**Kick-off: remote-controlled humanoid toy robot**

Our retail customers want a walking robot for children from six years, sold as a set with its infrared keypad. We plan 100,000 sets a year. It will be built in our own toy plant, so people on a line must be able to put it together with hand drivers.

**What it does**
- It steps, turns and dances on smooth floors at 0.12 m/s or more. Legs, arms and head should move as it walks.
- It speaks, lights its eyes, and reacts to a hand waved before its chest.
- Head, arms, hands and knees can be posed by hand and stay there.
- It obeys 27 commands, one key each, from 3 m in front or to the side.

**Limits**
- Standing straight with its arms down, it fits a box insert 300 mm high, 180 mm wide and 100 mm deep.
- The robot weighs at most 450 g. The keypad is at most 180 x 110 mm.
- It runs 40 minutes on a 3.7 V rechargeable supply and recharges within 3 hours. It uses our standard 5 V USB lead with a 3.5 x 1.35 mm barrel plug.
- The keypad takes two AA (LR6) cells.

**Safety**
- EN 71-1: a twist of 0.34 N m on any limb or the head. Our own rule adds a push of 25 N at head, elbow, hand, knee or ankle. Nothing may break or come off.
- Cells can be reached only with a tool, and the fasteners stay with their covers.

**Cost**
Factory cost is at most 12 US dollars a set, without the AA cells.

We run plastics moulding, spray and pad printing, board assembly, ultrasonic welding, a toolroom and packing lines. Regular suppliers cover die casting, stampings, springs, turned and headed parts, rubber, textiles, blow moulding, motors, batteries and cartons.

# The design

**What a child's hands do to it**

I design for 380 g, or 3.7 N. Walking loads are small beside handling loads. A 25 N push at the ankle acts 111 mm below the hip and puts 2.8 N m on it. Plastic gear teeth can't carry that, so I split the load paths. Stops, pins and necks take the abuse. Slipping clutches protect the teeth.

**Where the motors go**

A true biped needs about six servos. Torque is no obstacle: at the 450 g limit a bent knee needs 4.4 N x 21.7 mm = 96 N mm, which a small servo gives. But six servos at about a dollar each take half the cost target, and the robot would still need balance control. One motor in the pelvis is cheaper, but it can't steer.

I put one brushed 130-size motor in each foot and make each foot a small cart. Two tyres run just behind the ankle and an idler under the toe. Both feet forward is rolling, unequal speeds turn the robot, and opposite directions make a stride on the spot. To walk, the feet take turns: one runs at full speed while the other rolls on more slowly. The legs follow the feet.

**Enough grip to stride**

With the weight over the ankles, the tyres carry 47/56 of each foot's 1.86 N, or 1.56 N. At a friction of 0.6 they pull 0.94 N, which is 10 N mm on a tyre of 11 mm radius.

- At 90% a stage, three gear stages (19:1) give about 7 N mm at the motor's rated 0.5 N mm, which is too little.
- Four stages give 30/14 x 3³ = 57.9:1. At 65% efficiency that is 19 N mm rated and 75 N mm stalled, so the tyres slip first.
- At 8,000 rpm the wheels turn at 138 rpm, or 0.16 m/s.

The gears are acetal, module 0.5, and mesh over 2.2 mm. A full stall would put 75/7.5 = 10 N on the last wheel, about 36 MPa at a form factor of 0.25. The compound gears turn on steel pins, and the 2 mm axle runs in plain moulded bores. At these speeds ball bearings would only add cost.

**Keeping the trunk upright**

With free hips the trunk would fall forward. A bevel gear on each hip hub therefore meshes with one on an upright shaft, so the thighs can only swing in opposition. The same shaft turns the head and, through a second bevel set, sways the arms. No further motor is needed.

A torsion spring on the shaft urges the feet side by side. It has 0.25 N m per radian and 14° of preload, so it pushes back with 61 N mm at the centre and 161 N mm at the 23° stop. The feet can give 2 x 0.94 N x 111 mm x cos 23° = 192 N mm. The trunk's weight also helps to spread the legs, so there is some reserve, but on a very slippery floor the stride gets shorter.

**Level soles on bending legs**

Hip to knee and knee to ankle are 55.6 mm each. Two parallelograms, joined by a crank on the knee axis, keep each sole parallel to the pelvis even when the knee bends. A 0.34 N m twist at the ankle loads a link with up to 340/7.5 = 45 N. A 5 x 1.2 mm acetal link would buckle at 6 N. The same section in steel holds about 470 N, so the links are stamped. A spring in each shin leans the body forward and takes up the play on one side.

The knee bends 46°, twice the stride angle, so both soles can stand on the floor. Two squeezed O-rings hold it. The bent knee stands 21.7 mm ahead of the load, so the whole weight would ask 81 N mm, and the shin's spring adds 2.4 N x 9.6 mm = 23 N mm. The feet's own weight never passes the knee. I estimate slip at about 80 N mm, to be tested. That holds half the weight (64 N mm) but not all of it, so the O-rings need a tighter seat or a thicker cord.

**The hip as a fuse**

Each thigh sits on its hub with three 45° teeth, pressed on by a 22 N spring. They let go at about 0.2 N m. On the bevel teeth, at a mean radius of 6.2 mm, that is 32 N. The standard's twist would put 55 N there.

The thigh then swings until a slot meets a steel rod 9.7 mm from the hip axis. The 25 N push puts 2,775/9.66 = 287 N on this rod. Sideways, the same push would bend the 4 mm hip axle to 2,775/6.28 = 442 MPa if it took the whole moment. Soft pin steel would stay bent, so axle and rod are hardened 23MnB4.

**Arms and head that stay where they are put**

An arm of about 40 g with its centre 55 mm from the shoulder needs 22 N mm. The O-ring between shoulder gear and hub slips at about 0.1 N m, so it holds the arm and also protects the gears while a child poses it. At shoulder lift, elbow and head tilt, a screw draws a fork tight; the axle stops 0.2 mm short so that the link is really pinched. Upper arm and wrist turn on necks gripped between two shells.

**Eyes, ears and supply in the trunk**

Behind the chest band sit two infrared emitters with a receiver between them, in a black baffle that keeps direct light from the receiver. The receiver's domed window also gathers the keypad's light from the sides. A second receiver in the back would widen the reach, but I leave it out for cost.

The pouch cell holds 0.4 Ah. Two motors at 0.25 A and the eyes at 0.03 A leave 0.07 A for sound and logic if it is to last 40 minutes (0.4/0.6 h). The charger gives 0.21 A.

The motor leads run inside the legs, close to hip, knee and ankle, so they bend but hardly stretch. Ribs clip them in the shins, and each foot has a plug. The leads between chest and back have slack, so the trunk can be opened while they are plugged in.

**Twenty-seven keys on one sheet**

Separate push switches would mean 27 bought parts to solder. One silicone mat with carbon pills over a printed matrix does the job. The two AA cells lie side by side behind the board, which keeps the keypad to 159 x 97 mm.

**Shells, colour and tools**

At 100,000 sets a year moulds pay for themselves. The shells are white ABS with 1.8 mm walls and about 1° of draft, split so that most pull straight. Apart from the eyes, blue areas are separate painted pieces, most of them in shallow seats, which saves masking the shells. Upper arms, thumbs, wheels and gearboxes are the same on both sides, which saves tools. Hubs, shafts and bevel gears are acetal because they slide.

Motors, cells, speaker, O-rings, switches and screws are bought. One 2.2 x 6.5 mm thread-forming screw serves 60 places.

**Order of assembly and service**

1. Close the gearboxes and mount them on the soles.
2. Lay O-rings, spring, links and lead in each open shin, close it, then build the foot round the ankle. Plug in the motor and screw on the sole.
3. Build the upright shaft and the hip axle into the front pelvis shell. Hook each link on the hip rod while the thigh is still open, then close the thigh and the pelvis.
4. Add the shoulder gears, plug in the leads, and close chest and back.
5. Fit cell, cover, head and arms.

For service, a sole comes off with its whole drive after four screws. The cell, held by glue, comes out through the back cover.

**Check against the brief**

- Box insert, 300 x 180 x 100 mm: met, at about 267 mm high, 161 mm over the hanging hands and 88 mm over the soles.
- Mass 450 g: to be weighed; the design figure is 380 g.
- Speed 0.12 m/s: met by calculation when both feet roll, with 0.16 m/s; not yet shown when the robot strides, with 0.13 m/s. If one foot stood while the other ran, the body would move at half speed, about 0.08 m/s, which is too slow. The motor control must therefore let the waiting foot roll on at 60% of full speed, which gives 0.16 x (1 + 0.6)/2 = 0.13 m/s; a stride of the same length then takes 2.5 times as long. The 8,000 rpm behind this is an estimate and the margin is thin, so the walk is still to be timed with the cell nearly empty. If it is too slow, the waiting foot must roll faster or the motor get a faster winding. The model's show doesn't yet walk this way: it moves 35 mm a step in 0.55 s, about 0.06 m/s, and its waiting foot rolls back.
- Turning, dancing, moving legs, arms and head, speech and lit eyes: provided for, to be tested.
- Assembly with hand drivers: met for the screws; press fits and glued trim need simple fixtures as well.
- 40 minutes at 3.7 V: to be tested. Constant speech, at 0.2 A, would shorten it to 0.4/0.73 h = 33 minutes at most, so speech must be limited or the cell and its bay enlarged.
- Recharge in 3 hours: 0.4/0.21 = 1.9 h plus the final taper, to be tested.
- Charging plug, AA cells, 27 keys and keypad size: met, with a 3.5 x 1.35 mm socket, two LR6 seats, 27 keys, and 159 x 97 mm against 180 x 110 mm.
- Command range and hand sensing: to be tested.
- Poses that stay: to be tested, the fully bent knee first, once its O-rings grip harder.
- Twist and push: to be tested.
- Cells behind a tool: met, with two captive screws in each cover.
- Cost, 12 dollars: not costed; parts, mouldings and labour must be priced before moulds are ordered. Two brushed motors, plain bores, shared pieces and one screw thread serve it.

I accept some weak spots. Motion is timed without encoders, so the robot drifts off its line. It may miss commands from behind. Sixty-six screws take time on the line. The shorter stride on slippery floors stays open: the tyres' grip must be measured on smooth floors, and a softer tyre chosen if it falls short of the assumed 0.6.

design.py (build123d, millimetres) builds the pieces and their assembly, and ends with product, the parts list, where each made piece names the folder of its shop programs. Its other words: bodies: what moves as one, the first standing still; joins: how the copies of a body hold; joints: a tree, each at 0 in the pose drawn; holds_by: the pair that keeps a setting, or hand, or load; stops: copies that meet at the end of a range; loops: pins that close a linkage; couples: gears, screws, belts and cables; followers: pushed along until they touch; rolls: how it runs on the floor; springs: their two ends; cables: drawn only; order: each copy with the way it comes from, and how far; show: about six seconds of the product at work; along: threaded on before the wire is fixed; beside: lies by the product; window: a spring in windows of both bodies; yearly: how many are made in a year; spec: the ratings, loads, sizes and flows of such a product; drives: what moves each axis; tools: tool points with their payload. Part 1 of 4:

FILE: design.py
"""Remote-controlled humanoid toy robot with its infrared keypad.

Pieces are drawn standing straight: x to the robot's left, y backward, z up. Limbs are drawn for the left side.
"""

import math
from bisect import bisect
from functools import cache
from itertools import accumulate

from build123d import *


# Necks, stops, links and pins bear a twist of 0.34 N m (EN 71-1) and a push of 25 N at head, elbow, hand, knee or ankle. Gear teeth do not:
# clutches at hips (0.2 N m) and shoulders (0.1 N m) let go before them, and the tyres slip before the foot drives stall.

# Mouldings
WALL = 1.8
DRAFT = 1.0
PIN_DRAFT = 0.6  # ribs, bosses and bores
PLAY = 0.3  # running fits
SLIT = 0.3  # the seam stands this far open where a screw draws two shells tight round a neck
SQUEEZE, EYE_PLAY, EYE_LAND = 0.2, 0.2, 2.8  # a posed hinge's axle stops this short, so that its screw draws the fork tight on the link
TRIM_SEAT, TRIM_PROUD, GLUE = 0.6, 0.6, 0.05  # painted trim lies in a shallow seat
WIRE_D = 0.9  # 28 AWG, stranded
FAR = 45  # beyond every shell

# Thread-forming screws 2.2 and their bosses
SCREW_D, SCREW_L, PILOT_D, CLEAR_D, WELL_D, BOSS_D = 2.2, 6.5, 1.75, 2.4, 4.7, 4.4
WELL_WALL, WELL_FLOOR, SPIGOT = 1.1, 1.5, 0.8
PIN_D, LINK_PIN_D, PRESS = 2, 4, 0.02  # steel wire of axles and link pins, knurled where it is pressed in
CLUTCH_CORD, CLUTCH_GLAND, CLUTCH_SEAT = 1.5, 1.2, 2  # the O-rings of knees and shoulders are squeezed by a fifth, in a seat this long

# Skeleton
LEG_X = 29.5  # middle plane of a leg
ANKLE_Z = 33
BONE = (8, -55)  # hip to knee, and knee to ankle: back, up
HIP_Z = ANKLE_Z - 2 * BONE[1]
LINK_OFFSET = (-9.3, -2.6)  # the parallel links stand this far from the leg's axes
SHOULDER_Z, SHOULDER_X, SHOULDER_TILT = 210, 45, 15
UPPER_ARM, FOREARM = 38, 37
NECK_Z = 229  # axis of the head's tilt

# Ranges, from the straight stance
LEAN = math.degrees(math.atan2(BONE[0], -BONE[1]))  # at mid-stride the ankles hang plumb under the hips
STRIDE = 23
KNEE_BEND = 2 * STRIDE  # with the front knee bent this far, both soles are on the floor
LIFT = (0, 70)
ELBOW_BEND = 90
THUMB_SWING = 45
HEAD_TILT = 11

# Thigh, about the hip axis. Rows: z, front, back, inner side, outer side, squareness of front and back
THIGH = ((-63, -10.8, 15, -14.5, 14.5, 3.8, 3.6), (-45, -14, 15, -15, 15, 3.4, 3.4), (-24, -17, 17, -14.5, 14.5, 2.8, 3.2), (-9, -16.4, 15.5, -13.5, 13, 3.2, 3), (9.9, -15.8, 14.5, -13.5, 12.5, 3.4, 3))
THIGH_TOP = 13  # a barrel on the inner side, a dome on the outer
THIGH_SCREWS = [(1.2, -14.8), (1.2, -24)]  # under the insert
HUB_JOURNALS, HUB_END, HUB_PILOT = (7.2, 6.8), 9.6, 7.4  # the thigh turns on these when its clutch lets go; where the hub ends, and the depth of its screw hole
THIGH_PAD, THIGH_PAD_D, THIGH_LAND = -14.25, 14, 3  # the thigh's thrust face toward the pelvis, and the length of its bearings
DETENTS, DETENT_H, DETENT_TIP = 3, 1, 0.4  # teeth with flanks at 45 degrees
HIP_SPRING = dict(wire=0.9, outer=8.8, active_coils=2.5, free_length=10.8, fitted_length=6.8, ends="closed")  # 22 N, and 27 N on the teeth's tips: the clutch lets go at 0.2 N m
SPRING_FLOOR, WASHER_D, WASHER_T = HUB_END - HIP_SPRING["fitted_length"], 8.5, 0.8
WIRE_R, WIRE_ANGLE, WIRE_SLOT, WIRE_PLAY = 8.8, -68, 4.8, 7  # where the lead leaves the pelvis; the slot passes its plug, and is so many degrees shorter than the stride
THIGH_INSERT = [(-6.5, 6, 3), (4.6, 6, 3), (5, -12, 8), (3.5, -31, 2), (-3, -31, 2), (-7, -9, 8)]
THIGH_INSERT_X = (10.6, 16.6)  # its seat and its face
THIGH_VENT = [(-6.5, -5, 0.6), (-2.4, -31, 0.6), (-9.6, -19, 20)]
KNEE_SEAM, KNEE_GAP = -4, 2.4  # where the thigh ends in front, and the gap to the shin
KNEE_EAR_D, KNEE_EAR_X, KNEE_HALF, KNEE_AXLE_D = 18, 17, 11, 6
KNEECAP_R = 15.5
KNEE_RING_D, KNEE_SLEEVE = 5.5, 6.2  # an O-ring grips the axle in a sleeve of each cheek, which ends here
KNEE_RIB_T, KNEE_LUG_R, KNEE_LUG_H = 1.4, 6.8, 2.2  # four lugs on each side of the shin swing between crossed ribs in the thigh's ears
CAP_RING = (7, 10)  # the groove round the caps of knees and ankles

# Shin, about the knee axis
SHIN = ((-56, -18, 17, -16, 17, 3, 3.6), (-44, -18, 20, -17.5, 19, 2.6, 3.6), (-30, -18.5, 19, -17, 18, 2.6, 3.4), (-14, -19, 13, -15, 15.5, 3.2, 3.4), (3, -19.5, 8, -14.5, 14.5, 3.6, 3.6))
SHIN_ENDS = [(-30, KNEE_SEAM - KNEE_GAP), (0, KNEE_SEAM - KNEE_GAP), (30, -14), (30, -47), (-2, -51), (-30, -44)]
SHIN_SCREWS = [(-11, -39), (10, -25)]
LEAD_CLIPS = [(7.5, -17), (11, -36)]  # ribs pinch the motor's lead at the seam
TONGUE_R, TONGUE_HALF, GAITER_R = 28.5, 10.5, 19
ANKLE_BARREL_D, ANKLE_HALF, ANKLE_PEG_D = 13.4, 16, 5
CALF_INSERT = [(-9, -47, 1.5), (-1, -46.5, 1.5), (3, -42, 4), (12, -38, 2), (9, -24, 10), (4, -14, 1), (-2, -26, 20)]
CALF_MUSCLE = [(1, -12, 1), (12, -23, 10), (14, -43, 3), (4, -43, 2), (3, -28, 20)]  # raised on the inner side
LINK_EYE, LINK_W, LINK_T, LINK_PLAY = 6.8, 5, 1.2, 0.1
CRANK_T, CRANK_HUB_D, KNEE_PIN_HEAD = 3.6, 8.8, (6, 1)
SHIN_LINK_X = -CRANK_T / 2 - LINK_PLAY - LINK_T / 2  # the links lie side by side on the knee pin, on the inner side of the crank
THIGH_LINK_X = SHIN_LINK_X - LINK_T - LINK_PLAY
THIGH_GUIDE, SPRING_POST, SPRING_X = (-4, -35), (-5.4, -27), 1.6  # pegs that guide the links; the ankle's spring hangs on the shin's
ANKLE_SPRING = dict(wire=0.45, outer=5.2, active_coils=22, free_length=19, ends="hooks")  # lengths inside the hooks; 2.4 to 3.7 N

# Foot, about the floor under the ankle axis
FOOT = ((3, -56.5, 27.5, -23.5, 23.5, 2.7, 4.5), (9, -56.3, 27.4, -23.3, 23.3, 2.7, 4.5), (34, -56, 27.2, -23, 23, 2.7, 4.5))
FOOT_TOP = (17, False)
SOLE_Z, SOLE_TOP = 1.5, 3
SOLE_EDGE, SOLE_BAND = 5, 1.9  # height of the bevel under the bands, and their thickness
SOLE_GAP, BAND_ROOT = 0.1, (0.8, 1.6)  # play round the foot's rim; width and height of the chamfer that follows the bevel inside the bands
BAND_DIP = [(-62, 14.5), (-43, 14.5, 25), (-27, 21, 7), (-19, SOLE_TOP), (12, SOLE_TOP), (16, 18, 6), (34, 19), (34, 40), (-62, 40)]
ANKLE_EAR_D, ANKLE_EAR_X = 19, 24
EAR_PEDESTAL = [(-21, 19), (19, 19), (6, 35, 4), (-11, 35, 5)]
TOE_SCREW, TOE_SEAT = (-51.5, 11.3), -6
SOLE_SCREWS = [(18.5, -19), (5.5, 22.7)]
SOLE_BOSSES = [(side * x, y) for x, y in SOLE_SCREWS for side in (1, -1)]
SOLE_BOSS_Z = 5.4
IDLER_Y, IDLER_D, IDLER_W = -47, 10, 10

# Foot drive
GEAR_MODULE, GEAR_BACKLASH, GEAR_SHIFT = 0.5, 0.07, 0.25
MOTOR_TEETH, WHEEL_TEETH, PINION_TEETH = 14, 30, 10
GEAR_FACE, GEAR_STEP, GEAR_X = 2.2, 4.3, 12.8  # each stage lies one step further from the first wheel's outer face
GEAR_PIN_D, GEAR_PIN_L, GEAR_PIN_END = 1.5, 11, (14.6, 10.2, 7.2)
OUTPUT_HUB = 4.5
TYRE_D, RIM_D, TYRE_X = 22, 17, (11.4, 16)
AXLE_Z = TYRE_D / 2
AXLE_Y, MOTOR_X, MOTOR_ANGLE = 9, 8.5, 10.5  # the motor lies this many degrees above the line of the gears
GEAR_Y = [AXLE_Y - k * GEAR_MODULE * (PINION_TEETH + WHEEL_TEETH) / 2 for k in (3, 2, 1, 0)]
GEAR_RATIO = WHEEL_TEETH / MOTOR_TEETH * (WHEEL_TEETH / PINION_TEETH) ** 3
MOTOR_D, MOTOR_FLATS, MOTOR_L = 20.1, 15.1, 25  # size 130
MOTOR_BOSS_D, MOTOR_TAGS = 10, [(5.8, -3), (5.8, 3)]
CASE_WALL, CASE_SEAM, CASE_ROOM = 1.2, 2, 8.4
PROP_Y, PROP_Z = (14.6, 16.2), 21.2  # behind the axle, a rib of the foot stands on a prop of the gearbox
CASE_SCREWS, CASE_EAR_W = [(-12, 22.9), (-3, 22.9)], BOSS_D + 0.2  # their ears stand on the wall with their whole width
FOOT_PLUG, FOOT_PLUG_AT = (3.6, 11, 5), (-1.5, 15.8)  # on the gearbox's side, so that the sole comes off with its drive
CASE_LUGS, CASE_LUG_Z = [(-9, -11.5), (14.4, -6.6)], (8.2, 9.8)

# Bevel gears of waist and shoulders
HIP_BEVEL, SHOULDER_BEVEL = (1.2, 12, 45, 7.4), (1.2, 12, 45 - SHOULDER_TILT / 2, 7.6)  # module, teeth, cone, outer radius
BEVEL_BACKLASH = 0.14
SHAFT_SQUARE, SHAFT_D, HUB_D, THRUST_D = 4.4, 7.2, 11, 10
HIP_AXLE_L, HUB_BORE, YOKE_D, YOKE_TOP = 63, 4.1, 8.8, 15.4  # one steel axle runs through both hip hubs and the yoke of the upright shaft
CENTRING_WIRE, CENTRING_D, CENTRING_PITCH, CENTRING_TURNS = 1.2, 10.4, 1.3, 2.5  # the spring that centres the stride: 0.25 N m a radian
CENTRING_Z, CENTRING_LEG, CENTRING_PRELOAD, CENTRING_LUG = 9.8, 11.2, 14, 7.6  # its lower leg over the hip axis, the legs' length, degrees, and the reach of the shaft's lug
SPIDER_D, SPIDER_BORE, SPIDER_PEG_D, SPIDER_FOOT = 8.8, 6, 4, -3.6

# Pelvis, about the hip axis
PELVIS_HALF, PELVIS_FRONT, PELVIS_BACK = 15, 17, 14
PELVIS = tuple((z, -PELVIS_HALF, PELVIS_HALF, -front, back, 5, 5) for z, front, back in ((-13, 10.5, 11.5), (-8, 14.6, 13.2), (0, 16.6, 13.9), (13, PELVIS_FRONT, PELVIS_BACK)))
PELVIS_BOTTOM, PELVIS_TOP, PELVIS_COLLAR = -12, 11.4, 12.5
PELVIS_BAR = (-16, -8, 9)  # bottom, top and front of the bar between the thighs
PELVIS_PLATE = [(0, -6), (6, -6, 1), (10.5, 0, 1), (11, PELVIS_TOP - 0.5), (0, PELVIS_TOP - 0.5)]
PELVIS_SCREWS = [(-8.8, -12.3), (8.8, -12.3)]
GEAR_HUB_D, GEAR_HUB_L = 8.6, 3.6

# Torso, over the floor. Rows: z, sides, front, back, squareness
TORSO = tuple((z, -x, x, -front, back, n, n) for z, x, front, back, n in (
    (158, 24.2, 19.2, 16.1, 2.8), (163, 26, 21, 17, 2.7), (171, 30.5, 25.5, 19, 2.5), (181, 33.5, 28, 20, 2.4), (193, 34, 28.5, 20.5, 2.4), (204, 32, 25.5, 20, 2.5), (219, 29.5, 21, 18, 2.7)))
TORSO_TOP = (9, False)
BELT = ((150, -26.3, 26.3, -21.3, 18.3, 3, 3), (156, -26.4, 26.4, -21.4, 18.4, 3, 3), (166, -26.5, 26.5, -21.5, 18.5, 3, 3))
BELT_Z = (154.5, 160.5)
WAIST = tuple((z, -x, x, -front, back, 2.8, 2.8) for z, x, front, back in ((158, 24.2, 19.2, 16.1), (164, 24.6, 19.6, 16.3), (170, 25, 20, 16.5)))
CHEST_HEM = [(0, 159), (8, 159, 5), (13, 164.5, 3), (40, 165.5), (40, 240), (0, 240)]  # the chest overhangs the waist
COLLAR_D, COLLAR_TOP = 18, 220.5
SCOOP = ((-5, 10, 14, 219.5), (-27, 9, 16, 207))  # y, half widths below and above, floor
BELLY_PAD, BELLY_FRONT = [(0, 160.8), (7, 160.8, 6), (9, 174), (0, 174)], 25.3
BELLY_EYE_Z, BELLY_EYE_D = 166.5, 4.2
CHEST_BAND = [(0, 173.5), (7, 173.5, 30), (17, 176, 20), (28, 170, 4), (40, 172), (40, 177), (26, 189, 12), (19, 191.5, 8), (10, 186, 18), (0, 186)]
BAND_END_Y = -8
WINDOW_Z, WINDOW_D, WINDOW_PITCH, WINDOW_SEAT = 180, 8, 10, -23.6
WINDOW_RING, DOME_H = (5.4, 6.4), 1.1
LIGHT_PIPE_D, RECEIVER_H = 3.4, 4
BUTTON_Z, BUTTON_D, BUTTON_SEAT, BUTTON_FACE, BUTTON_TILT = 197, 12, -23.4, -28.2, 13
WINDOW_CAP, BUTTON_CAP = (WINDOW_D - 0.1, 3.8, 1), (BUTTON_D, BUTTON_SEAT - BUTTON_FACE, 1.3, BUTTON_TILT)  # diameter, length, wall, tilt of the face
SWITCH_H, SWITCH_TRAVEL = 5, 0.25  # tactile switch 6 x 6 x 5
SLIDE_H, SLIDE_LEVER, SLIDE_TRAVEL, SLIDER_NUB = 4.5, (1.5, 2, 4), 2, 2.4  # slide switch 8.6 x 4.4, and its slider
SLIDE_PINS, SLIDE_LEGS, SOCKET_PINS = (2, 0, -2), (4.1, -4.1), (1.5, -1.5)
LEAD_HOLE, LEG_HOLE, LAMP_LEADS = 0.9, 1.5, (-1.27, 1.27)
BOARD_T = 1.2
SENSOR_Y, SENSOR_SCREWS = -14.4, [(-13, 193), (13, 193)]  # the board's back
SENSOR_BOARD = [(0, 162.5), (7, 162.5), (17, 173), (17, 203), (0, 203)]
MAIN_Y, MAIN_SCREWS = 10.2, [(-18, 199.4), (18, 199.4)]  # the board's back
MAIN_BOARD = [(0, 165), (18, 165), (21, 172), (21, 203), (0, 203)]
MAIN_PLUGS = {"cell": (14.4, 182), "left motor": (11.6, 168.8), "right motor": (-11.6, 168.8), "sensors": (-12.6, 176.4), "speaker": (17.5, 175.6), "eyes": (8, 185.6)}  # the cell's faces the bay
SENSOR_PLUG, EYE_PLUG = (-8, 178), (6.6, 12)
TORSO_SCREWS = [(x * s, z) for x, z in ((15.5, 211.5), (25.3, 181)) for s in (-1, 1)]
TORSO_SEAT = -3  # where the bosses of chest and back meet
BACKPACK, BACKPACK_Y = [(0, 155.3), (19.6, 155.3, 3), (19.6, 180, 2), (23.6, 184, 3), (23.6, 197, 8), (9.5, 218, 6), (0, 218)], 23.8
CELL_BAY, CELL_BAY_Y = (-17, 17, 158.3, 184.3), 14.4
CELL = (32, 20, 7)  # pouch cell 702030 with its protection board
CELL_TOP = CELL_BAY[2] + CELL[1] + 0.2
COVER_Y = BACKPACK_Y - WALL  # the cover lies flush
TONGUES, TONGUE_W, TONGUE_T, TONGUE_L = (-9, 9), 8, 1.1, 1.6  # they hook the cover's lower edge behind the back's wall
LID_SCREW_L, LID_HEAD_D, LID_SHANK = 10, 4, (1.4, 6)  # captive and countersunk: its shank is relieved to this diameter and length
LID_WASHER_D, LID_WASHER_T = 3.6, 0.3  # retains the screw under its lid
COVER_SCREWS, COVER_TAB = [(-10.5, 187.4), (10.5, 187.4)], 3.3  # and half the width of their tabs
SPEAKER_Z, SPEAKER_D, SPEAKER_Y = 201.2, 28, 19.4
POWER_SWITCH, CHARGE_SOCKET, CELL_WINDOW = (18, 191.3), (-18, 191.3), (8, 16.8, 178.8, 184.1)
APEX_Z = SHOULDER_Z - SHOULDER_X * math.tan(math.radians(SHOULDER_TILT))  # where the shoulder axes meet the upright shaft
SHOULDER_REACH = SHOULDER_X / math.cos(math.radians(SHOULDER_TILT))
SHOULDER_RIB, SHOULDER_FACE, SHOULDER_BOSS_D = 22.6, 33.2, 26  # along the shoulder's axis
SHOULDER_HUB_D, SHOULDER_RING_D, NECK_SOCKET = 9.4, 7, 14.4

# Head, about its tilt axis. Rows: x, chin, crown, front, back, squareness
HEAD_Y = -3
HEAD_HALF = ((28, 4.5, 24.5, 10, 2), (22, 2.2, 27.6, 14, 2.1), (14, -3.6, 33, 19.5, 2.2), (6, -7, 36, 22, 2.3))
HEAD = tuple((s * x, z0, z1, -y, y, n, n) for s in (-1, 1) for x, z0, z1, y, n in HEAD_HALF[::-s])
EAR_X, EAR_Z, EAR_D = 26, 14.5, 16
EYE_X, EYE_Z, EYE_D, PUPIL_D = 10.5, 12.5, 9, 5.6
EYE_SEAT, EYE_FACE, EYE_TILT, EYE_CLOCK = -15.6, -20.9, 19, 15
EAR_CAP, EYE_CAP, PUPIL_CAP = (EAR_D - 0.1, 1.5, 1.1), (EYE_D, EYE_SEAT - EYE_FACE, 1.75, EYE_TILT), (PUPIL_D, EYE_SEAT - EYE_FACE + 0.8, 1, EYE_TILT)
NOSE_Z = 2
HEAD_CAP = [(0, 18.5), (12, 19, 4), (17.5, 30, 6), (18, 45), (0, 45)]
HEAD_SCREWS = [(-17.8, 20.5), (17.8, 20.5)]
EYE_BOARD_Y, EYE_BOARD, EYE_SCREW = -10.8, (-14.5, 14.5, 6.6, 19), (0, 15)
EYE_LAMP_R = 4.1  # two lamps stand behind the clear ring of each eye, above and below the pupil
NECK_PEG_D, NECK_EYE_D, NECK_EYE_T = 5.4, 10.4, 4.4

# Shoulder, about the lift axis; x runs along the swing axis. Rows: x, bottom, top, front, back, squareness
SHOULDER = ((-16, -13.6, 13.4, -14, 14, 3, 2.6), (-6, -14.2, 15, -15.5, 15.5, 3, 2.6), (12.5, -13, 14, -14.5, 14.5, 3, 2.6))
SHOULDER_END = (10, True)
SHOULDER_INSIDE = SHOULDER_FACE + 0.4 - SHOULDER_REACH
SHOULDER_PAD = [(-8, -8, 4), (5.5, -8, 4), (5.5, 20), (-10.5, 20), (-10, 2, 20)]
PAD_END_Y = -1.5
ARMOUR, ARMOUR_T = [(-12.4, -11, 1), (8, -11, 6), (8, 25), (-12.4, 25)], 0.8  # a raised plate round the pad
HUB_PLATE = (11.8, 15, 1.8)  # keys the hub in the shoulder: high, wide, thick
SHOULDER_SCREWS = [(-8.2, 9.6), (-8.3, -9.4)]
KNUCKLE_D, KNUCKLE_HALF, KNUCKLE_PEG_D, KNUCKLE_NECK_D = 17, 4.5, 5.6, 8.8
DRUM_D, DRUM_T = 15.6, 2.5  # the knuckle's head, between the upper arm's roof and a shelf

# Upper arm, about the lift axis; forearm, about the elbow; hand, about the wrist
ARM_TOP, ARM_END, ARM_SCREW = -15.3, -27.2, (0, -23.4)
UPPER = ((-31, -10.2, 10.2, -10.2, 10.2, 3, 3), (-21, -11, 11, -11, 11, 3, 3), (-12, -10, 10, -10, 10, 3, 3))
ELBOW_D, ELBOW_HALF, ELBOW_AXLE_D, ELBOW_X = 14.6, 5.8, 5, 11.2
LOWER = ((-32, -10, 10, -10, 10, 3.2, 3.2), (-16, -10.5, 10.8, -10.7, 10.7, 3.4, 3.4), (7, -10.3, 9.8, -10, 10, 3.6, 3.6))
FOREARM_SCREW, FOREARM_BUMP = (-2, -19.8), (0, -18)
CUFF_L, CUFF_W, CUFF_BELLY = 9, 23.4, 4
WRIST_D, WRIST_HEAD_D = 7, 10
HAND_W, HAND_BACK, HAND_L = 21, 12.5, 17
PALM_BASE, PALM_L, PALM_X = 12.5, 10, 4.1
FINGER_PATH, FINGER_PITCH, FINGER_T = [(9.8, -15.8), (8.4, -21.5), (3, -26.8), (-6, -29.3), (-13, -31)], 4.8, 4.2
FINGER_SHORT = (1, 0, 0.7, 3)  # from the index finger back
FINGER_CREASES, THUMB_DIMPLE = (3.4, 5), (0, -9.5)
PALM_SCREW = (2.5, -12)
THUMB_AT, THUMB_R, THUMB_Y = (-7.3, -6.3), 3.2, (-8.2, -3.8)
RING_CORD, RING_SEAT, THUMB_GAP = 1, 0.6, 0.2  # an O-ring in each side of the thumb is squeezed by a fifth
THUMB = [(-3.2, 0), (-3.2, -11.5, 4), (3, -19, 1.4), (6, -16.5, 1.4), (3.2, -11.6, 2), (3.2, 0)]

# Keypad, lying with its keys up
KEYPAD = [(0, -38), (35, -38, 3), (45, -48, 3), (65, -48, 4), (80, -30.5, 5), (69, 15.5, 5), (76, 30, 5), (63.5, 48.5, 5), (38.5, 48.5, 5), (34, 46, 3), (0, 46)]
KEYPAD_PANEL = [(0, -29.5), (57, -29.5, 2), (65, -19, 3), (55.5, 31, 3), (52, 36.5, 3), (0, 36.5)]
KEYPAD_GROOVE, KEYPAD_DIMPLES, EMITTER_HOOD = (-65, 65, -32.4, -31.4), [(61, 38), (62.4, 34.6)], (7, 47.2, 4.4)
KEYPAD_SEAM = [(49, -55), (49, -44.4), (63.2, -44.4), (70, -36.6), (80, -45), (80, -55)]  # marks a cap on each lower corner
KEYPAD_FRONT, KEYPAD_BACK, PANEL_Z, KEY_TOP = 7, 10, 6.2, 8
KEY_MAT, MAT_T = [(0, -26.6), (56.5, -26.6, 2), (56.5, 29, 2), (51, 34.6, 1), (20, 34.6, 1), (17, 29.5, 1), (0, 29.5)], 1.35
MAT_SQUEEZE, KEY_WEB, KEY_TRAVEL, PILL_D, PILL_T = 0.15, (1, 0.4), 0.5, 4, 0.4
KEY_VENT_W, KEY_VENT_DEEP = 1.5, 0.4  # air channels in the mat's underside
KEY_BOARD = [(0, -27), (57, -27), (57, 29), (51, 35.5), (8, 35.5), (6, 38), (0, 38)]
KEY_PEGS, KEY_PEG_D = [(-50, -3.5), (50, -3.5)], 2.2  # they locate mat and board
KEY_BOARD_LEADS = [(20, 8), (20, -8)]
KEY_CLUSTER = (36, 17)
KEY_ROWS = ((-3.5, (9.7, 36)), (-12.7, (27, 45)), (-21.8, (9, 27, 45)))
KEY_SIZE = (15, 6.2)
LAMP_AT, LAMP_D, EMITTER_D = (0, 33.3), 3, 5
KEYPAD_SCREWS = [(x * s, y) for x, y in ((63, 38), (62, -37)) for s in (-1, 1)]
KEY_BOARD_POSTS = [(x * s, y) for x, y in ((42, 22), (42, -18), (14, 28), (14, -23)) for s in (-1, 1)]
AA_D, AA_L, AA_PITCH, AA_Z = 14.3, 50.3, 16, -9  # IEC LR6
AA_SEAT, CONTACT_T, CONTACT_W, CONTACT_H = 14.7, 0.4, 11, 14.4  # the seats take the largest LR6, 14.5
CONTACT_LIP, STUD_H = 1.9, 2.2  # the plus studs stand proud of the lips that hold their plates
AA_BAY, AA_FLOOR, AA_HUMP = (-28.5, 28.5, -16.2, 16.2), -1.6, 18.1
KEYPAD_SEAT, DOOR_Z = -2, 0.4 - AA_HUMP
DOOR_SCREWS = [(-33.2, 0), (33.2, 0)]


# ---------------------------------------------------------------- shapes that many pieces use
# "axes" names the directions of a shape's three coordinates; the last one is the mould's pull.


def point(axes, a, b, c):
    return Vector(*({axes[0]: a, axes[1]: b, axes[2]: c}[k] for k in "XYZ"))


def rise(length, angle=DRAFT):
    return abs(length) * math.tan(math.radians(angle))


def polar(radius, angle, centre=(0, 0)):
    return centre[0] + radius * math.cos(math.radians(angle)), centre[1] + radius * math.sin(math.radians(angle))


def section(axes, row, slope, side):
    """A rounded outline at s, u0 to u1 across and w0 to w1 along the pull; n0 and n1 say how square it is at u0 and u1."""
    s, u0, u1, w0, w1, n0, n1 = row
    middle, half, edges = (u0 + u1) / 2, (u1 - u0) / 2, []
    for high in (w1, w0):
        lean, fine = min(slope * abs(high), 0.6 * half), []
        for k in range(201):
            turn, power = k * math.pi / 200, 2 / (n1 if k < 100 else n0)
            up = math.sin(turn) ** power if 0 < k < 200 else 0
            fine.append(point(axes, s, middle + (half - lean * up) * math.copysign(abs(math.cos(turn)) ** power, math.cos(turn)), high * up))
        run = [0, *accumulate((b - a).length for a, b in zip(fine, fine[1:]))]
        spots = [(bisect(run, d := run[-1] * k / 14) - 1, d) for k in range(1, 14)]
        points = [fine[0], *(fine[i] + (fine[i + 1] - fine[i]) * ((d - run[i]) / (run[i + 1] - run[i])) for i, d in spots), fine[-1]]
        ways = [point(axes, 0, -lean, way * high).normalized() * (run[-1] / 14) for way in (1, -1)]
        edges.append(Edge.make_spline(points, ways, parameters=list(range(15)), scale=False))
    return Wire([edges[side < 0], Edge.make_line(point(axes, s, u0, 0), point(axes, s, u1, 0))] if side else edges)


def closed_end(row, depth, barrel):
    """Rows that close an end over depth: a dome, or a barrel about the pull."""
    s, u0, u1, w0, w1, n0, n1 = row
    middle, rows = (u0 + u1) / 2, []
    for f in (0.12, 0.2, 0.3, 0.4, 0.5, 0.6, 0.7, 0.8, 0.87, 0.93, 0.97, 0.99, 1):
        g = 1 - (1 - f) ** 4 * 1.3 if barrel else f
        rows.append((s + depth * (1 - math.sqrt(1 - f * f)), middle + (u0 - middle) * f, middle + (u1 - middle) * f, w0 * g, w1 * g, n0, n1))
    return rows


def even(rows, count):
    """Rows at even steps, on curves that pass through the given ones without overshoot."""
    steps = [math.hypot(b[0] - a[0], max(abs(v - u) for u, v in zip(a[1:5], b[1:5]))) for a, b in zip(rows, rows[1:])]
    rates = [[(v - u) / h for u, v in zip(a, b)] for a, b, h in zip(rows, rows[1:], steps)]
    slopes = [rates[0], *([2 * p * q / (p + q) if p * q > 0 else 0 for p, q in zip(a, b)] for a, b in zip(rates, rates[1:])), rates[-1]]
    out = []
    for i in range(count):
        d, k = i * sum(steps) / (count - 1), 0
        while k < len(steps) - 1 and d > steps[k]:
            d, k = d - steps[k], k + 1
        t, h = d / steps[k], steps[k]
        out.append([(1 + 2 * t) * (1 - t) ** 2 * a + t * (1 - t) ** 2 * h * p + t * t * (3 - 2 * t) * b + t * t * (t - 1) * h * q for a, b, p, q in zip(rows[k], rows[k + 1], slopes[k], slopes[k + 1])])
    return out


@cache
def skin(axes, rows, inset=0, side=0, start=None, end=None, count=14):
    """A smooth body through rows (s, u0, u1, w0, w1, n0, n1), inset from its outer surface. start and end, (depth, barrel), close it; side keeps one half."""
    near = lambda table, k: (table[max(k - 1, 0)], table[min(k + 1, len(table) - 1)])
    slope = lambda table, k, i: (near(table, k)[1][i] - near(table, k)[0][i]) / (near(table, k)[1][0] - near(table, k)[0][0])
    rows = [(r[0], *(r[i] + inset * math.hypot(1, slope(rows, k, i)) * (1 if i % 2 else -1) for i in range(1, 5)), *r[5:]) for k, r in enumerate(rows)]
    for way, how in ((1, start), (-1, end)):
        first, *rest = rows[::way]
        first = (first[0] + way * inset * (1 if how else -0.5), *first[1:])
        rows = ((closed_end(first, way * (how[0] - inset), how[1]) if how else [first]) + rest)[::way]
    rows = even(rows, count)
    steep = [min(math.hypot(1, max(abs(slope(rows, k, 1)), abs(slope(rows, k, 2)))), 4) for k in range(count)]
    return Solid.make_loft([section(axes, row, rise(k, 1.5 * DRAFT), side) for row, k in zip(rows, steep)])


def outline(axes, corners, w, inset=0):
    """A closed wire through corners (u, v) or (u, v, radius) at height w."""
    flat = [Vector(c[0], c[1]) for c in corners]
    hand = math.copysign(1, sum(a.cross(b).Z for a, b in zip(flat, flat[1:] + flat[:1])))
    spans = []
    for k, corner in enumerate(corners):
        come, go = (flat[k] - flat[k - 1]).normalized(), (flat[(k + 1) % len(flat)] - flat[k]).normalized()
        bend = math.atan2(come.cross(go).Z, come.dot(go))
        tip = flat[k] + Vector(0, 0, hand).cross(come + go) * (inset / (1 + come.dot(go)))
        radius = max(corner[2] - inset * math.copysign(1, bend * hand), 0.15) if len(corner) > 2 else 0
        back = radius * math.tan(abs(bend) / 2)
        spans.append([point(axes, p.X, p.Y, w) for p in (tip - come * back, tip + (go - come).normalized() * radius * (1 / math.cos(bend / 2) - 1), tip + go * back)])
    edges = []
    for span, following in zip(spans, spans[1:] + spans[:1]):
        if (span[0] - span[2]).length > 1e-6:
            edges.append(Edge.make_three_point_arc(*span))
        edges.append(Edge.make_line(span[2], following[0]))
    return Wire(edges)


def stack(axes, corners, *levels):
    """The outline carried through levels (w, inset): a drafted or bevelled block."""
    return Solid.make_loft([outline(axes, corners, w, inset) for w, inset in levels], ruled=True)


def block(axes, corners, w0, w1, inset=0, draft=DRAFT):
    """An outline at w0 that narrows toward w1; with a negative draft it widens."""
    return stack(axes, corners, (w0, inset), (w1, inset + rise(w1 - w0, draft)))


def bevelled(inset, side, face, size):
    """Levels (w, inset) of a drafted block that ends in a bevel of that size."""
    size = max(size - 0.6 * inset, 0.2)
    return (0, inset - rise(face)), (side * (face - inset - size), inset), (side * (face - inset), inset + size)


def puck(axes, at, d, inset, side, face, size=1):
    """A round boss with a bevelled rim."""
    return spun(axes, at, *((d / 2 - less, w) for w, less in bevelled(inset, side, face, size)))


def half_space(axes, side):
    return block(axes, box(-300, 300, -300, 300), 0, side * 2 * FAR, draft=0)


def rib(axes, corners, tip, root):
    """A rib that has its outline at the tip and thickens toward the root."""
    return block(axes, corners, tip, root, draft=-PIN_DRAFT)


def box(u0, u1, v0, v1, radius=0):
    return [(u, v, radius)[:3 if radius else 2] for u, v in ((u0, v0), (u1, v0), (u1, v1), (u0, v1))]


def both_sides(half):
    """A symmetric outline from its right half."""
    half = [c for c, near in zip(half, [half[1], *half[:-1]]) if c[0] or c[1] != near[1]]
    return [*half, *((-c[0], *c[1:]) for c in half[::-1] if c[0])]


def spun(axes, at, *profile):
    """A body of revolution through at = (u, v), from (radius, w) pairs."""
    points = [point(axes, at[0] + r, at[1], w) for r, w in ((0, profile[0][1]), *profile, (0, profile[-1][1]))]
    return Solid.revolve(Face(Wire.make_polygon(points)), 360, Axis(points[0], point(axes, 0, 0, 1)))


def rod(axes, at, d, w0, w1):
    return spun(axes, at, (d / 2, w0), (d / 2, w1))


def peg(axes, at, d, tip, root, draft=PIN_DRAFT):
    """A boss or core pin of diameter d at its tip."""
    return spun(axes, at, (d / 2, tip), (d / 2 + rise(root - tip, draft), root))


def arc_slot(axes, centre, radius, a0, a1, width, w0, w1):
    """A slot with round ends along an arc."""
    at = lambda r, a, about=centre: point(axes, *polar(r, a, about), w0)
    outer, inner = radius + width / 2, radius - width / 2
    edges = [Edge.make_three_point_arc(at(r, a0), at(r, (a0 + a1) / 2), at(r, a1)) for r in (outer, inner)]
    edges += [Edge.make_three_point_arc(at(outer, a), at(width / 2, a + turn, polar(radius, a, centre)), at(inner, a)) for a, turn in ((a0, -90), (a1, 90))]
    return Solid.extrude(Face(Wire(edges)), point(axes, 0, 0, w1 - w0))


def pilot_boss(axes, at, side, seat=0, depth=9):
    """The boss that a screw bites in, and its pilot hole. It stands on the shell of that side and ends at w = seat."""
    return peg(axes, at, BOSS_D, seat, side * FAR), spun(axes, at, (CLEAR_D / 2, seat - side * 0.1), (PILOT_D / 2, seat + side * 0.5), (PILOT_D / 2 - rise(depth, PIN_DRAFT), seat + side * depth))


def axle(axes, at, d, half, root, draft=0):
    """Spans a fork: a land under each cheek of the link, straight unless it is given draft, and a lead-in at the tip."""
    tip, taper = axle_tip(d, half) / 2, rise(WALL, draft)
    return spun(axes, at, (tip - 0.3, SQUEEZE - half), (tip - taper, SQUEEZE + 0.4 - half), (tip, WALL - half), (d / 2, half - WALL), (d / 2 + taper, half), (d / 2 + taper + rise(root - half), root))


def axle_tip(d, half):
    return round(d - 2 * rise(2 * (half - WALL), PIN_DRAFT), 2)


def friction_peg(d, half, middle=0):
    """Points backward, and carries its eye on a straight land."""
    return spun("XZY", (0, 0), *((d / 2 + more, middle + y) for more, y in ((-0.3, half - SQUEEZE), (-0.02, half - SQUEEZE - 0.3), (0, EYE_LAND / 2), (0, -EYE_LAND / 2), (0.03, -half))))


def friction_eye(at, d, half):
    return spun("XZY", at, *((d / 2 + more, y) for more, y in ((EYE_PLAY, half + 0.1), (EYE_PLAY / 2, EYE_LAND / 2), (EYE_PLAY / 2, -EYE_LAND / 2), (EYE_PLAY, -half - 0.1))))


def screw_well(axes, at, side, seat=0, spigot=SPIGOT):
    """The tube in which a screw's head sinks, and its stepped hole. A lip at its tip centres the boss of the other shell."""
    floor, tip = seat + side * WELL_FLOOR, seat - side * spigot
    lip = [(BOSS_D / 2 + 0.3, tip - side * 0.1), (BOSS_D / 2 + 0.05, seat), (CLEAR_D / 2, seat)] if spigot else [(CLEAR_D / 2, seat - side * 0.1)]
    return peg(axes, at, WELL_D + 2 * WELL_WALL, tip, side * FAR), spun(axes, at, *lip, (CLEAR_D / 2, floor), (WELL_D / 2, floor), (WELL_D / 2 + rise(side * FAR - floor, PIN_DRAFT), side * FAR))


def screw_posts(axes, places, side, heads, seat=0, depth=9):
    """Bosses and holes for screws across a seam; their heads lie in the shell on side "heads"."""
    return zip(*(screw_well(axes, at, side, seat) if side == heads else pilot_boss(axes, at, side, seat, depth) for at in places))


def within(body, *features):
    """The parts of ribs and bosses that lie inside a shell, reaching into its wall."""
    return [solid for feature in features for solid in (feature & body).solids()]


def tooth_half_angle(module, teeth, radius, shift, backlash):
    involute = lambda a: math.tan(a) - a
    pressure = math.radians(20)
    base = module * teeth / 2 * math.cos(pressure)
    return math.degrees((math.pi / 2 + 2 * shift * math.tan(pressure) - backlash / module) / teeth + involute(pressure) - involute(math.acos(min(base / radius, 1))))


def toothed(axes, w, teeth, flank, phase=0):
    """A gear's outline from three points (radius, half angle) of a flank: root, middle and tip."""
    edges = []
    for k in range(teeth):
        angle = phase + 360 * k / teeth
        up, down = ([point(axes, *polar(r, angle + way * a), w) for r, a in flank] for way in (-1, 1))
        edges += [Edge.make_three_point_arc(*up), Edge.make_line(up[2], down[2]), Edge.make_three_point_arc(*down[::-1]),
                  Edge.make_line(down[0], point(axes, *polar(flank[0][0], angle + 360 / teeth - flank[0][1]), w))]
    return Wire(edges)


def spur(teeth, x0, x1, shift):
    """Involute teeth about x."""
    radii = [GEAR_MODULE * (teeth / 2 + shift + k) for k in (-1.25, -0.15, 0.9)]
    flank = [(r, tooth_half_angle(GEAR_MODULE, teeth, r, shift, GEAR_BACKLASH)) for r in radii]
    return Solid.extrude(Face(toothed("YZX", x0, teeth, flank)), (x1 - x0, 0, 0))


def bevel(gear, phase=0):
    """Straight bevel teeth about z with the cone's apex at the origin; phase is in pitches."""
    module, count, cone, radius = gear
    cos, sin = math.cos(math.radians(cone)), math.sin(math.radians(cone))
    pitch = module * count / 2
    flank = [(math.tan(math.radians(cone) + math.atan(k * module * sin / pitch)), tooth_half_angle(module, count / cos, pitch / cos + k * module, 0, BEVEL_BACKLASH) / cos) for k in (-1.25, -0.1, 0.9)]
    toe, back = bevel_span(gear)
    teeth = Solid.make_loft([toothed("XYZ", z, count, [(t * z, a) for t, a in flank], phase * 360 / count) for z in (toe, back)], ruled=True)
    return teeth & peg("XYZ", (0, 0), 2 * radius, toe - 1, back + 1)


def bevel_span(gear):
    module, count, cone, _ = gear
    heel = module * count / 2 / math.tan(math.radians(cone))
    return round(0.7 * heel, 1), round(heel + 1.2, 1)


def square(across, turn=0, *radius):
    return [(*polar(across / math.sqrt(2), turn + a), *radius) for a in (45, 135, 225, 315)]


def clamp_slit(axes, side, corners):
    return block(axes, corners, 0, side * SLIT, draft=0)


def o_ring(bore, cord):
    with BuildPart() as ring:
        Torus((bore + cord) / 2, cord / 2)
    return ring.part


def coil_spring(wire, outer, fitted_length, **_):
    """The room that the coils take."""
    with BuildPart() as spring:
        with BuildSketch():
            Circle(outer / 2)
            Circle(outer / 2 - wire, mode=Mode.SUBTRACT)
        extrude(amount=fitted_length)
    return spring.part


def mirrored(shape, plane=Plane.YZ):
    with BuildPart() as other:
        add(shape.mirror(plane))
    return other.part


# ---------------------------------------------------------------- legs
OUTER, INNER = 1, -1
KNEE = BONE
LINK_R = math.hypot(*LINK_OFFSET)
LINK_ANGLE = math.degrees(math.atan2(LINK_OFFSET[1], LINK_OFFSET[0]))
LINK_L = math.hypot(*BONE)
KNEE_LANDS = {OUTER: KNEE_AXLE_D, INNER: axle_tip(KNEE_AXLE_D, KNEE_HALF)}
HUB_SHOULDER = LEG_X + THIGH_PAD - 0.1


def cap_groove(at, face, side, ring=CAP_RING):
    return spun("YZX", at, (ring[1] / 2 - 0.2, side * (face - 0.7)), (ring[1] / 2, side * (face + 1))) - spun("YZX", at, (ring[0] / 2 + 0.2, side * (face - 1)), (ring[0] / 2, side * (face + 2)))


@cache
def thigh_form(inset, side):
    ends = block("YZX", [(-FAR, KNEE[1] + KNEE_SEAM), (KNEE[0], KNEE[1] + KNEE_SEAM), (FAR, KNEE[1] + 25), (FAR, FAR), (-FAR, FAR)], -side, side * FAR, -inset / 2)
    return (skin("ZYX", THIGH, inset, side, end=(THIGH_TOP, side == INNER), count=18) & ends) + puck("YZX", KNEE, KNEE_EAR_D, inset, side, KNEE_EAR_X)


def thigh_openings(side):
    """Room for the shin's top between the ears."""
    return [peg("YZX", KNEE, KNEE_EAR_D + 1.6, side * KNEE_HALF, -side)]


def thigh_recesses():
    """The insert's seat, the vent before it, and the pocket of the clutch's spring."""
    return [block("YZX", THIGH_INSERT, THIGH_INSERT_X[0], FAR, -0.15, -DRAFT), block("YZX", THIGH_VENT, THIGH_INSERT_X[0] - 2 * WALL, FAR, draft=-DRAFT),
            peg("YZX", (0, 0), HIP_SPRING["outer"] + 0.4, SPRING_FLOOR, THIGH_INSERT_X[0] + 0.1)]


def detents(reach, deeper=0):
    """The teeth on the hip hub's shoulder, along z."""
    foot, tip = DETENT_TIP / 2 + DETENT_H + 0.2, DETENT_TIP / 2 - deeper
    tooth = [(-foot, HUB_SHOULDER - 0.2), (foot, HUB_SHOULDER - 0.2), (tip, HUB_SHOULDER + DETENT_H + deeper), (-tip, HUB_SHOULDER + DETENT_H + deeper)]
    return [Rot(0, 0, 90 + 360 * k / DETENTS) * block("YZX", tooth, HUB_JOURNALS[0] / 2 - 0.6, reach, draft=0) for k in range(DETENTS)]


def link_guide(at, link_x, side, form):
    """A hollow peg that ends beside a link, and its core."""
    tip = link_x + side * (LINK_T / 2 + PLAY)
    post = peg("YZX", at, LINK_PIN_D - 0.1, tip, side * FAR)
    return [post & (form + half_space("YZX", -side)), peg("YZX", at, 1.7, side * 11.5, tip - side * 0.1)]

def thigh_half(side):
    core = thigh_form(WALL / 2, side)
    guide, guide_core = link_guide(THIGH_GUIDE, THIGH_LINK_X, side, core)
    with BuildPart() as half:
        add(thigh_form(0, side))
        add(thigh_form(WALL, side), mode=Mode.SUBTRACT)
        add(thigh_openings(side), mode=Mode.SUBTRACT)
        bosses, holes = screw_posts("YZX", THIGH_SCREWS, side, OUTER)
        reach, t = KNEE_EAR_D / 2 - WALL / 2, KNEE_RIB_T / 2
        add([rib("YZX", box(KNEE[0] - u, KNEE[0] + u, KNEE[1] - v, KNEE[1] + v), side * (KNEE_HALF + PLAY), side * (KNEE_EAR_X - 1.4)) for u, v in ((reach, t), (t, reach))])
        if side == OUTER:
            socket = peg("YZX", (0, 0), HIP_SPRING["outer"] + 3.4, SPRING_FLOOR - THIGH_LAND + 0.2, FAR)
            stays = [rib("YZX", corners, SPRING_FLOOR - 1, FAR) for corners in (box(-FAR, FAR, -0.55, 0.55), box(-0.55, 0.55, THIGH_SCREWS[0][1], FAR))]
            add([axle("YZX", KNEE, KNEE_AXLE_D, KNEE_HALF, KNEE_EAR_X - 1, PIN_DRAFT), *within(core, *bosses, socket, *stays, rib("YZX", THIGH_INSERT, THIGH_INSERT_X[0] - WALL, FAR))])
            add([*holes, pilot_boss("YZX", KNEE, side, -KNEE_HALF, 14)[1], spun("YZX", (0, 0), (HUB_JOURNALS[1] / 2 + 0.5, SPRING_FLOOR - THIGH_LAND + 0.1), (HUB_JOURNALS[1] / 2 + 0.1, SPRING_FLOOR - THIGH_LAND + 0.6), (HUB_JOURNALS[1] / 2 + 0.1, FAR)),
                 *thigh_recesses()], mode=Mode.SUBTRACT)
        else:
            well, knee_hole = screw_well("YZX", KNEE, side, -KNEE_HALF, 0)
            stride = (LINK_ANGLE + LEAN - STRIDE, LINK_ANGLE + LEAN + STRIDE)
            add(within(core, *bosses, well, arc_slot("YZX", (0, 0), LINK_R, stride[0] - 6, stride[1] + 6, LINK_PIN_D + 3.4, THIGH_PAD + THIGH_LAND + 1, -FAR)))
            add(spun("YZX", (0, 0), (THIGH_PAD_D / 2, THIGH_PAD), (THIGH_PAD_D / 2 + 0.03, THIGH_PAD + 1.6), (THIGH_PAD_D / 2 - 0.03, THIGH_PAD + THIGH_LAND + 0.8)))
            add(arc_slot("YZX", (0, 0), LINK_R, stride[0], stride[0] + STRIDE, LINK_EYE + 0.4, THIGH_LINK_X - LINK_T, 0), mode=Mode.SUBTRACT)  # room for the link's eye
            add([*holes, knee_hole, spun("YZX", (0, 0), (HUB_JOURNALS[0] / 2 + 0.5, THIGH_PAD - 0.1), (HUB_JOURNALS[0] / 2 + 0.1, THIGH_PAD + 0.3), (HUB_JOURNALS[0] / 2 + 0.1, 0)),
                 *(Pos(-LEG_X, 0, 0) * Rot(LEAN, 0, 0) * Rot(0, 90, 0) * notch for notch in detents(HUB_D / 2 + 0.2, 0.1)),
                 arc_slot("YZX", (0, 0), LINK_R, stride[0] + 0.6, stride[1] - 0.6, LINK_PIN_D + 0.2, THIGH_LINK_X - 2, -FAR),  # its ends stop the stride
                 arc_slot("YZX", (0, 0), WIRE_R + 0.7, WIRE_ANGLE + LEAN - STRIDE + WIRE_PLAY, WIRE_ANGLE + LEAN + STRIDE - WIRE_PLAY, WIRE_SLOT, THIGH_PAD + 5, -FAR)], mode=Mode.SUBTRACT)
        add(guide)
        add([guide_core, cap_groove(KNEE, KNEE_EAR_X, side)], mode=Mode.SUBTRACT)
    return half.part


@cache
def make_left_thigh_outer():
    return thigh_half(OUTER)


@cache
def make_left_thigh_inner():
    return thigh_half(INNER)


def make_right_thigh_outer():
    return mirrored(make_left_thigh_outer())


def make_right_thigh_inner():
    return mirrored(make_left_thigh_inner())


def thigh_insert_form(inset):
    seat, face = THIGH_INSERT_X
    return stack("YZX", THIGH_INSERT, (seat - inset, inset - 0.1), *bevelled(inset, OUTER, face, 1.2)[1:])


@cache
def make_left_thigh_insert():
    seat, face = THIGH_INSERT_X
    with BuildPart() as insert:
        add(thigh_insert_form(0))
        add(thigh_insert_form(1.4), mode=Mode.SUBTRACT)
        add(within(thigh_insert_form(0.7), peg("YZX", (0, 0), WELL_D + 2 * WELL_WALL, seat + 0.4, FAR)))
        add(peg("YZX", (0, 0), WELL_D, seat, FAR), mode=Mode.SUBTRACT)  # over the hip's screw
        add([block("YZX", box(-1, 2.4, z, z + 1), face - 0.4, face + 1, draft=-10) for z in (-14, -16, -18)], mode=Mode.SUBTRACT)  # louvres
    return insert.part


def make_right_thigh_insert():
    return mirrored(make_left_thigh_insert())


@cache
def shin_form(inset, side):
    ankle = BONE
    body = skin("ZYX", SHIN, inset, side) & block("YZX", SHIN_ENDS, -side, side * FAR, inset)
    body -= [peg("YZX", at, d + 1.4 + 2 * inset, side * (half - inset), side * FAR) for at, d, half in (((0, 0), KNEE_EAR_D, KNEE_HALF), (ankle, ANKLE_EAR_D, ANKLE_HALF))]
    kneecap = puck("YZX", (0, 0), 2 * KNEECAP_R, inset, side, KNEE_HALF, 2.5)
    kneecap &= block("YZX", [(-FAR, -12), (8.2, -12), (8.2, -3), (2, 4), (-11, 20), (-FAR, 20)], -side, side * FAR, inset)
    instep = block("YZX", [(ankle[0] + u, ankle[1] + v) for u, v in ((-34, -2), (-24, -2), (-19, -5.4), (-15, -5.4), (-12, 1.4), (0, 1.4), (0, 15), (-34, 15))], -side, side * FAR, -inset / 2)
    tongue = (puck("YZX", ankle, 2 * TONGUE_R, inset, side, TONGUE_HALF, 4) + puck("YZX", ankle, 2 * GAITER_R, inset, side, ANKLE_HALF - 0.5, 2)) & instep
    return body + [kneecap, tongue, peg("YZX", (0, 0), KNEE_EAR_D - 2 * inset, side * (KNEE_HALF - inset), 0), peg("YZX", ankle, ANKLE_BARREL_D - 2 * inset, side * (ANKLE_HALF - inset), 0)]


def shin_openings(side):
    """Ways for the links and wires, above the knee and before the ankle, and for the ankle's pin."""
    swing = LINK_ANGLE + LEAN
    return [block("YZX", [(-16, 6.6), (-13.4, 6.6), (-9, 2), (10, 2), (10, 20), (-16, 20)], side * 8.8, -side, draft=-DRAFT), block("YZX", box(-13.3, -7, -12, 8), side * 5.2, -side, draft=-PIN_DRAFT),
            block("YZX", box(BONE[0] - 14, BONE[0] - 3, BONE[1] - 8, BONE[1] + 5), side * 8.4, -side, draft=-DRAFT),
            arc_slot("YZX", BONE, LINK_R, swing - STRIDE - 2, swing + STRIDE, LINK_PIN_D + 1, -side, side * FAR)]


def calf_patch(inset):
    return block("YZX", CALF_INSERT, 0, FAR, inset, 0)


def knee_lug(angle, side):
    """Fills a quarter of the thigh's ear, less the knee's bend."""
    wedge = block("YZX", [(0, 0), polar(FAR, angle), polar(FAR, angle + 90 - KNEE_BEND)], side * (KNEE_HALF - 1), side * (KNEE_HALF + KNEE_LUG_H), KNEE_RIB_T / 2, PIN_DRAFT)
    hub = KNEE_AXLE_D if side == OUTER else WELL_D + 2 * WELL_WALL
    return (wedge & peg("YZX", (0, 0), 2 * KNEE_LUG_R, side * (KNEE_HALF + KNEE_LUG_H + 1), 0)) - peg("YZX", (0, 0), hub + 2 * PLAY, 0, side * FAR)


def lead_clip(at, side):
    """A rib from the rear wall to the seam, notched for half of the lead."""
    y, z = at
    return rib("YZX", box(y - 2.6, FAR, z - 0.6, z + 0.6), 0, side * FAR) - block("YZX", box(y - WIRE_D, y + WIRE_D, z - 2, z + 2), -side, side * WIRE_D * 0.45, draft=0)


def shin_half(side):
    land, ring_floor, core = KNEE_LANDS[side] / 2, KNEE_HALF - WALL, shin_form(WALL / 2, side)
    guide, guide_core = link_guide(SPRING_POST, SHIN_LINK_X, side, core)
    with BuildPart() as half:
        add(shin_form(0, side))
        if side == INNER:
            add(skin("ZYX", SHIN, -0.7) & block("YZX", CALF_MUSCLE, -4, -FAR))
        add(shin_form(WALL, side), mode=Mode.SUBTRACT)
        add(shin_openings(side), mode=Mode.SUBTRACT)
        bosses, holes = screw_posts("YZX", SHIN_SCREWS, side, INNER)
        add([guide, *within(core, *bosses, *(lead_clip(at, side) for at in LEAD_CLIPS))])
        add(peg("YZX", (0, 0), CRANK_HUB_D + 3, side * KNEE_SLEEVE, side * (ring_floor + 0.5)))
        if side == OUTER:
            add(within(core, rib("YZX", box(SPRING_POST[0] - 0.5, SPRING_POST[0] + 0.5, SPRING_POST[1], SPRING_POST[1] + 3.6), SPRING_X + 0.6, FAR)))  # keeps the spring's hook beside the link
        gland = spun("YZX", (0, 0), (CRANK_HUB_D / 2 + 0.1, 0), (CRANK_HUB_D / 2 + 0.1, side * (ring_floor - CLUTCH_SEAT)), (land + CLUTCH_GLAND, side * (ring_floor - CLUTCH_SEAT + 0.2)), (land + CLUTCH_GLAND, side * ring_floor))
        add([*holes, gland, rod("YZX", (0, 0), 2 * land + EYE_PLAY, 0, side * FAR), rod("YZX", BONE, ANKLE_PEG_D + PLAY, 0, side * FAR), guide_core], mode=Mode.SUBTRACT)
        add([knee_lug(90 * k, side) for k in range(4)])
        if side == OUTER:
            add(calf_patch(-0.1) - skin("ZYX", SHIN, TRIM_SEAT), mode=Mode.SUBTRACT)
    return half.part


@cache
def make_left_shin_outer():
    return shin_half(OUTER)


@cache
def make_left_shin_inner():
    return shin_half(INNER)


def make_right_shin_outer():
    return mirrored(make_left_shin_outer())


def make_right_shin_inner():
    return mirrored(make_left_shin_inner())


@cache
def make_left_calf_insert():
    with BuildPart() as insert:
        add(skin("ZYX", SHIN, -1.5 * TRIM_PROUD) & calf_patch(0))
        add(skin("ZYX", SHIN, TRIM_SEAT - GLUE), mode=Mode.SUBTRACT)
        add(block("YZX", [(-1.5, -43), (0, -43), (4.5, -36), (3, -36)], 0, FAR, draft=0) - skin("ZYX", SHIN, -0.5), mode=Mode.SUBTRACT)  # vent line
    return insert.part


def make_right_calf_insert():
    return mirrored(make_left_calf_insert())


def link_outline():
    """Corners of the flat link, with its eyes on the x axis."""
    eye, waist = LINK_EYE / 2, LINK_W / 2
    end = [(LINK_L / 2 - 5, -waist, 4), (LINK_L / 2 - 1.2, -eye, 4), (LINK_L / 2 + eye, -eye, eye - 0.1)]
    end += [(x, -y, r) for x, y, r in end[::-1]]
    return end + [(-x, -y, r) for x, y, r in end]


def make_leg_link():
    """Four alike keep the soles parallel to the pelvis."""
    with BuildPart() as link:
        add(block("XYZ", link_outline(), -LINK_T / 2, LINK_T / 2, draft=0))
        with Locations((-LINK_L / 2, 0), (LINK_L / 2, 0)):
            Hole((LINK_PIN_D + LINK_PLAY) / 2)
    return link.part


def make_knee_crank():
    """Joins the thigh's link to the shin's."""
    eye, end = LINK_EYE / 2, KNEE_HALF - WALL - CLUTCH_SEAT - 0.1
    arm = [(0, eye), (-LINK_R - eye, eye, eye - 0.2), (-LINK_R - eye, -eye, eye - 0.2), (0, -eye)]
    with BuildPart() as crank:
        add(spun("YZX", (0, 0), (CRANK_HUB_D / 2 - 0.08, -end), (CRANK_HUB_D / 2, 0), (CRANK_HUB_D / 2 - 0.08, end)))
        add(stack("YZX", arm, (-CRANK_T / 2, 0.05), (0, 0), (CRANK_T / 2, 0.05)))
        add([spun("YZX", (0, 0), (KNEE_AXLE_D / 2 + 0.16, -end), (KNEE_AXLE_D / 2 + 0.08, 0), (KNEE_AXLE_D / 2 + 0.16, end)), rod("YZX", (-LINK_R, 0), LINK_PIN_D - PRESS, -CRANK_T, CRANK_T)], mode=Mode.SUBTRACT)
    return crank.part


def make_knee_ring():
    return o_ring(KNEE_RING_D, CLUTCH_CORD)


def make_hip_spring():
    return coil_spring(**HIP_SPRING)


def ankle_spring_length():
    """Inside the hooks, which reach round the ankle's pin and the shin's post, at the end of the stride."""
    post = Vector(SPRING_POST[0] - BONE[0], SPRING_POST[1] - BONE[1]).rotate(Axis.Z, STRIDE - LEAN)
    return round((post - Vector(LINK_OFFSET)).length + LINK_PIN_D, 1)


def make_ankle_spring():
    """Leans the body forward with 30 N mm, so that all play of links, pins and gears is taken up on one side."""
    return coil_spring(**ANKLE_SPRING, fitted_length=ankle_spring_length())


def steel_pin(d, length):
    with BuildPart() as pin:
        Cylinder(d / 2, length)
        chamfer(pin.edges().filter_by(GeomType.CIRCLE), 0.1 * d)
    return pin.part


def knee_pin_profile():
    """Its head keeps both links on the crank."""
    r, (head_d, head_t), neck = LINK_PIN_D / 2, KNEE_PIN_HEAD, THIGH_LINK_X - LINK_T / 2 - LINK_PLAY
    return [(head_d / 2 - 0.3, neck - head_t), (head_d / 2, neck - head_t + 0.3), (head_d / 2, neck), (r, neck), (r, CRANK_T / 2), (r - 0.4, CRANK_T / 2 + 0.4)]


def make_knee_pin():
    with BuildPart() as pin:
        add(spun("XYZ", (0, 0), *knee_pin_profile()))
    return pin.part


def make_ankle_pin():
    return steel_pin(LINK_PIN_D, 38)


def make_hip_rod():
    return steel_pin(LINK_PIN_D, 2 * LEG_X)


def make_hip_axle():
    return steel_pin(LINK_PIN_D, HIP_AXLE_L)


def make_idler_pin():
    return steel_pin(PIN_D, 16)


# ---------------------------------------------------------------- feet
ANKLE = (0, ANKLE_Z)
ANKLE_PIN = (LINK_OFFSET[0], ANKLE_Z + LINK_OFFSET[1])
IDLER = (IDLER_Y, IDLER_D / 2)
MOTOR_Y, MOTOR_Z = MOTOR_AT = polar(GEAR_MODULE * (MOTOR_TEETH + WHEEL_TEETH) / 2, 180 - MOTOR_ANGLE, (GEAR_Y[0], AXLE_Z))


@cache
def foot_form(inset, side):
    pedestal = stack("YZX", EAR_PEDESTAL, *bevelled(inset, side, ANKLE_EAR_X - 3, 2))
    return skin("ZYX", FOOT, inset, side, end=FOOT_TOP, count=20) + [pedestal, puck("YZX", ANKLE, ANKLE_EAR_D, inset, side, ANKLE_EAR_X)]


def foot_openings(side):
    """Room for the shin's tongue and barrel."""
    return [block("YZX", [(-TONGUE_R - 0.6, 24), (0, 24), (0, FAR), (-TONGUE_R - 0.6, FAR)], side * (TONGUE_HALF + 0.5), -side, draft=-DRAFT),
            block("YZX", [(-GAITER_R - 0.6, FAR), (-GAITER_R - 0.6, 25.5, 1), (-12, 24.5, 6), (12.5, 24.5, 6), (14, FAR)], side * (ANKLE_HALF + PLAY), -side, draft=-DRAFT)]


@cache
def rim_chamfers():
    """Behind the toe and heel bands, the foot's rim clears the chamfer at their root."""
    (wide, high), (toe_end, heel_end) = BAND_ROOT, (corner[0] for corner in BAND_DIP if corner[1] == SOLE_TOP)
    rim = sole_form((SOLE_TOP - high / 4, -1.25 * wide), (SOLE_TOP + 1.5 * high, wide / 2))
    return [block("XYZ", box(-FAR, FAR, *span), SOLE_TOP - 0.2, SOLE_TOP + 1.25 * high, draft=0) - rim for span in ((-2 * FAR, toe_end + SOLE_GAP), (heel_end - SOLE_GAP, FAR))]
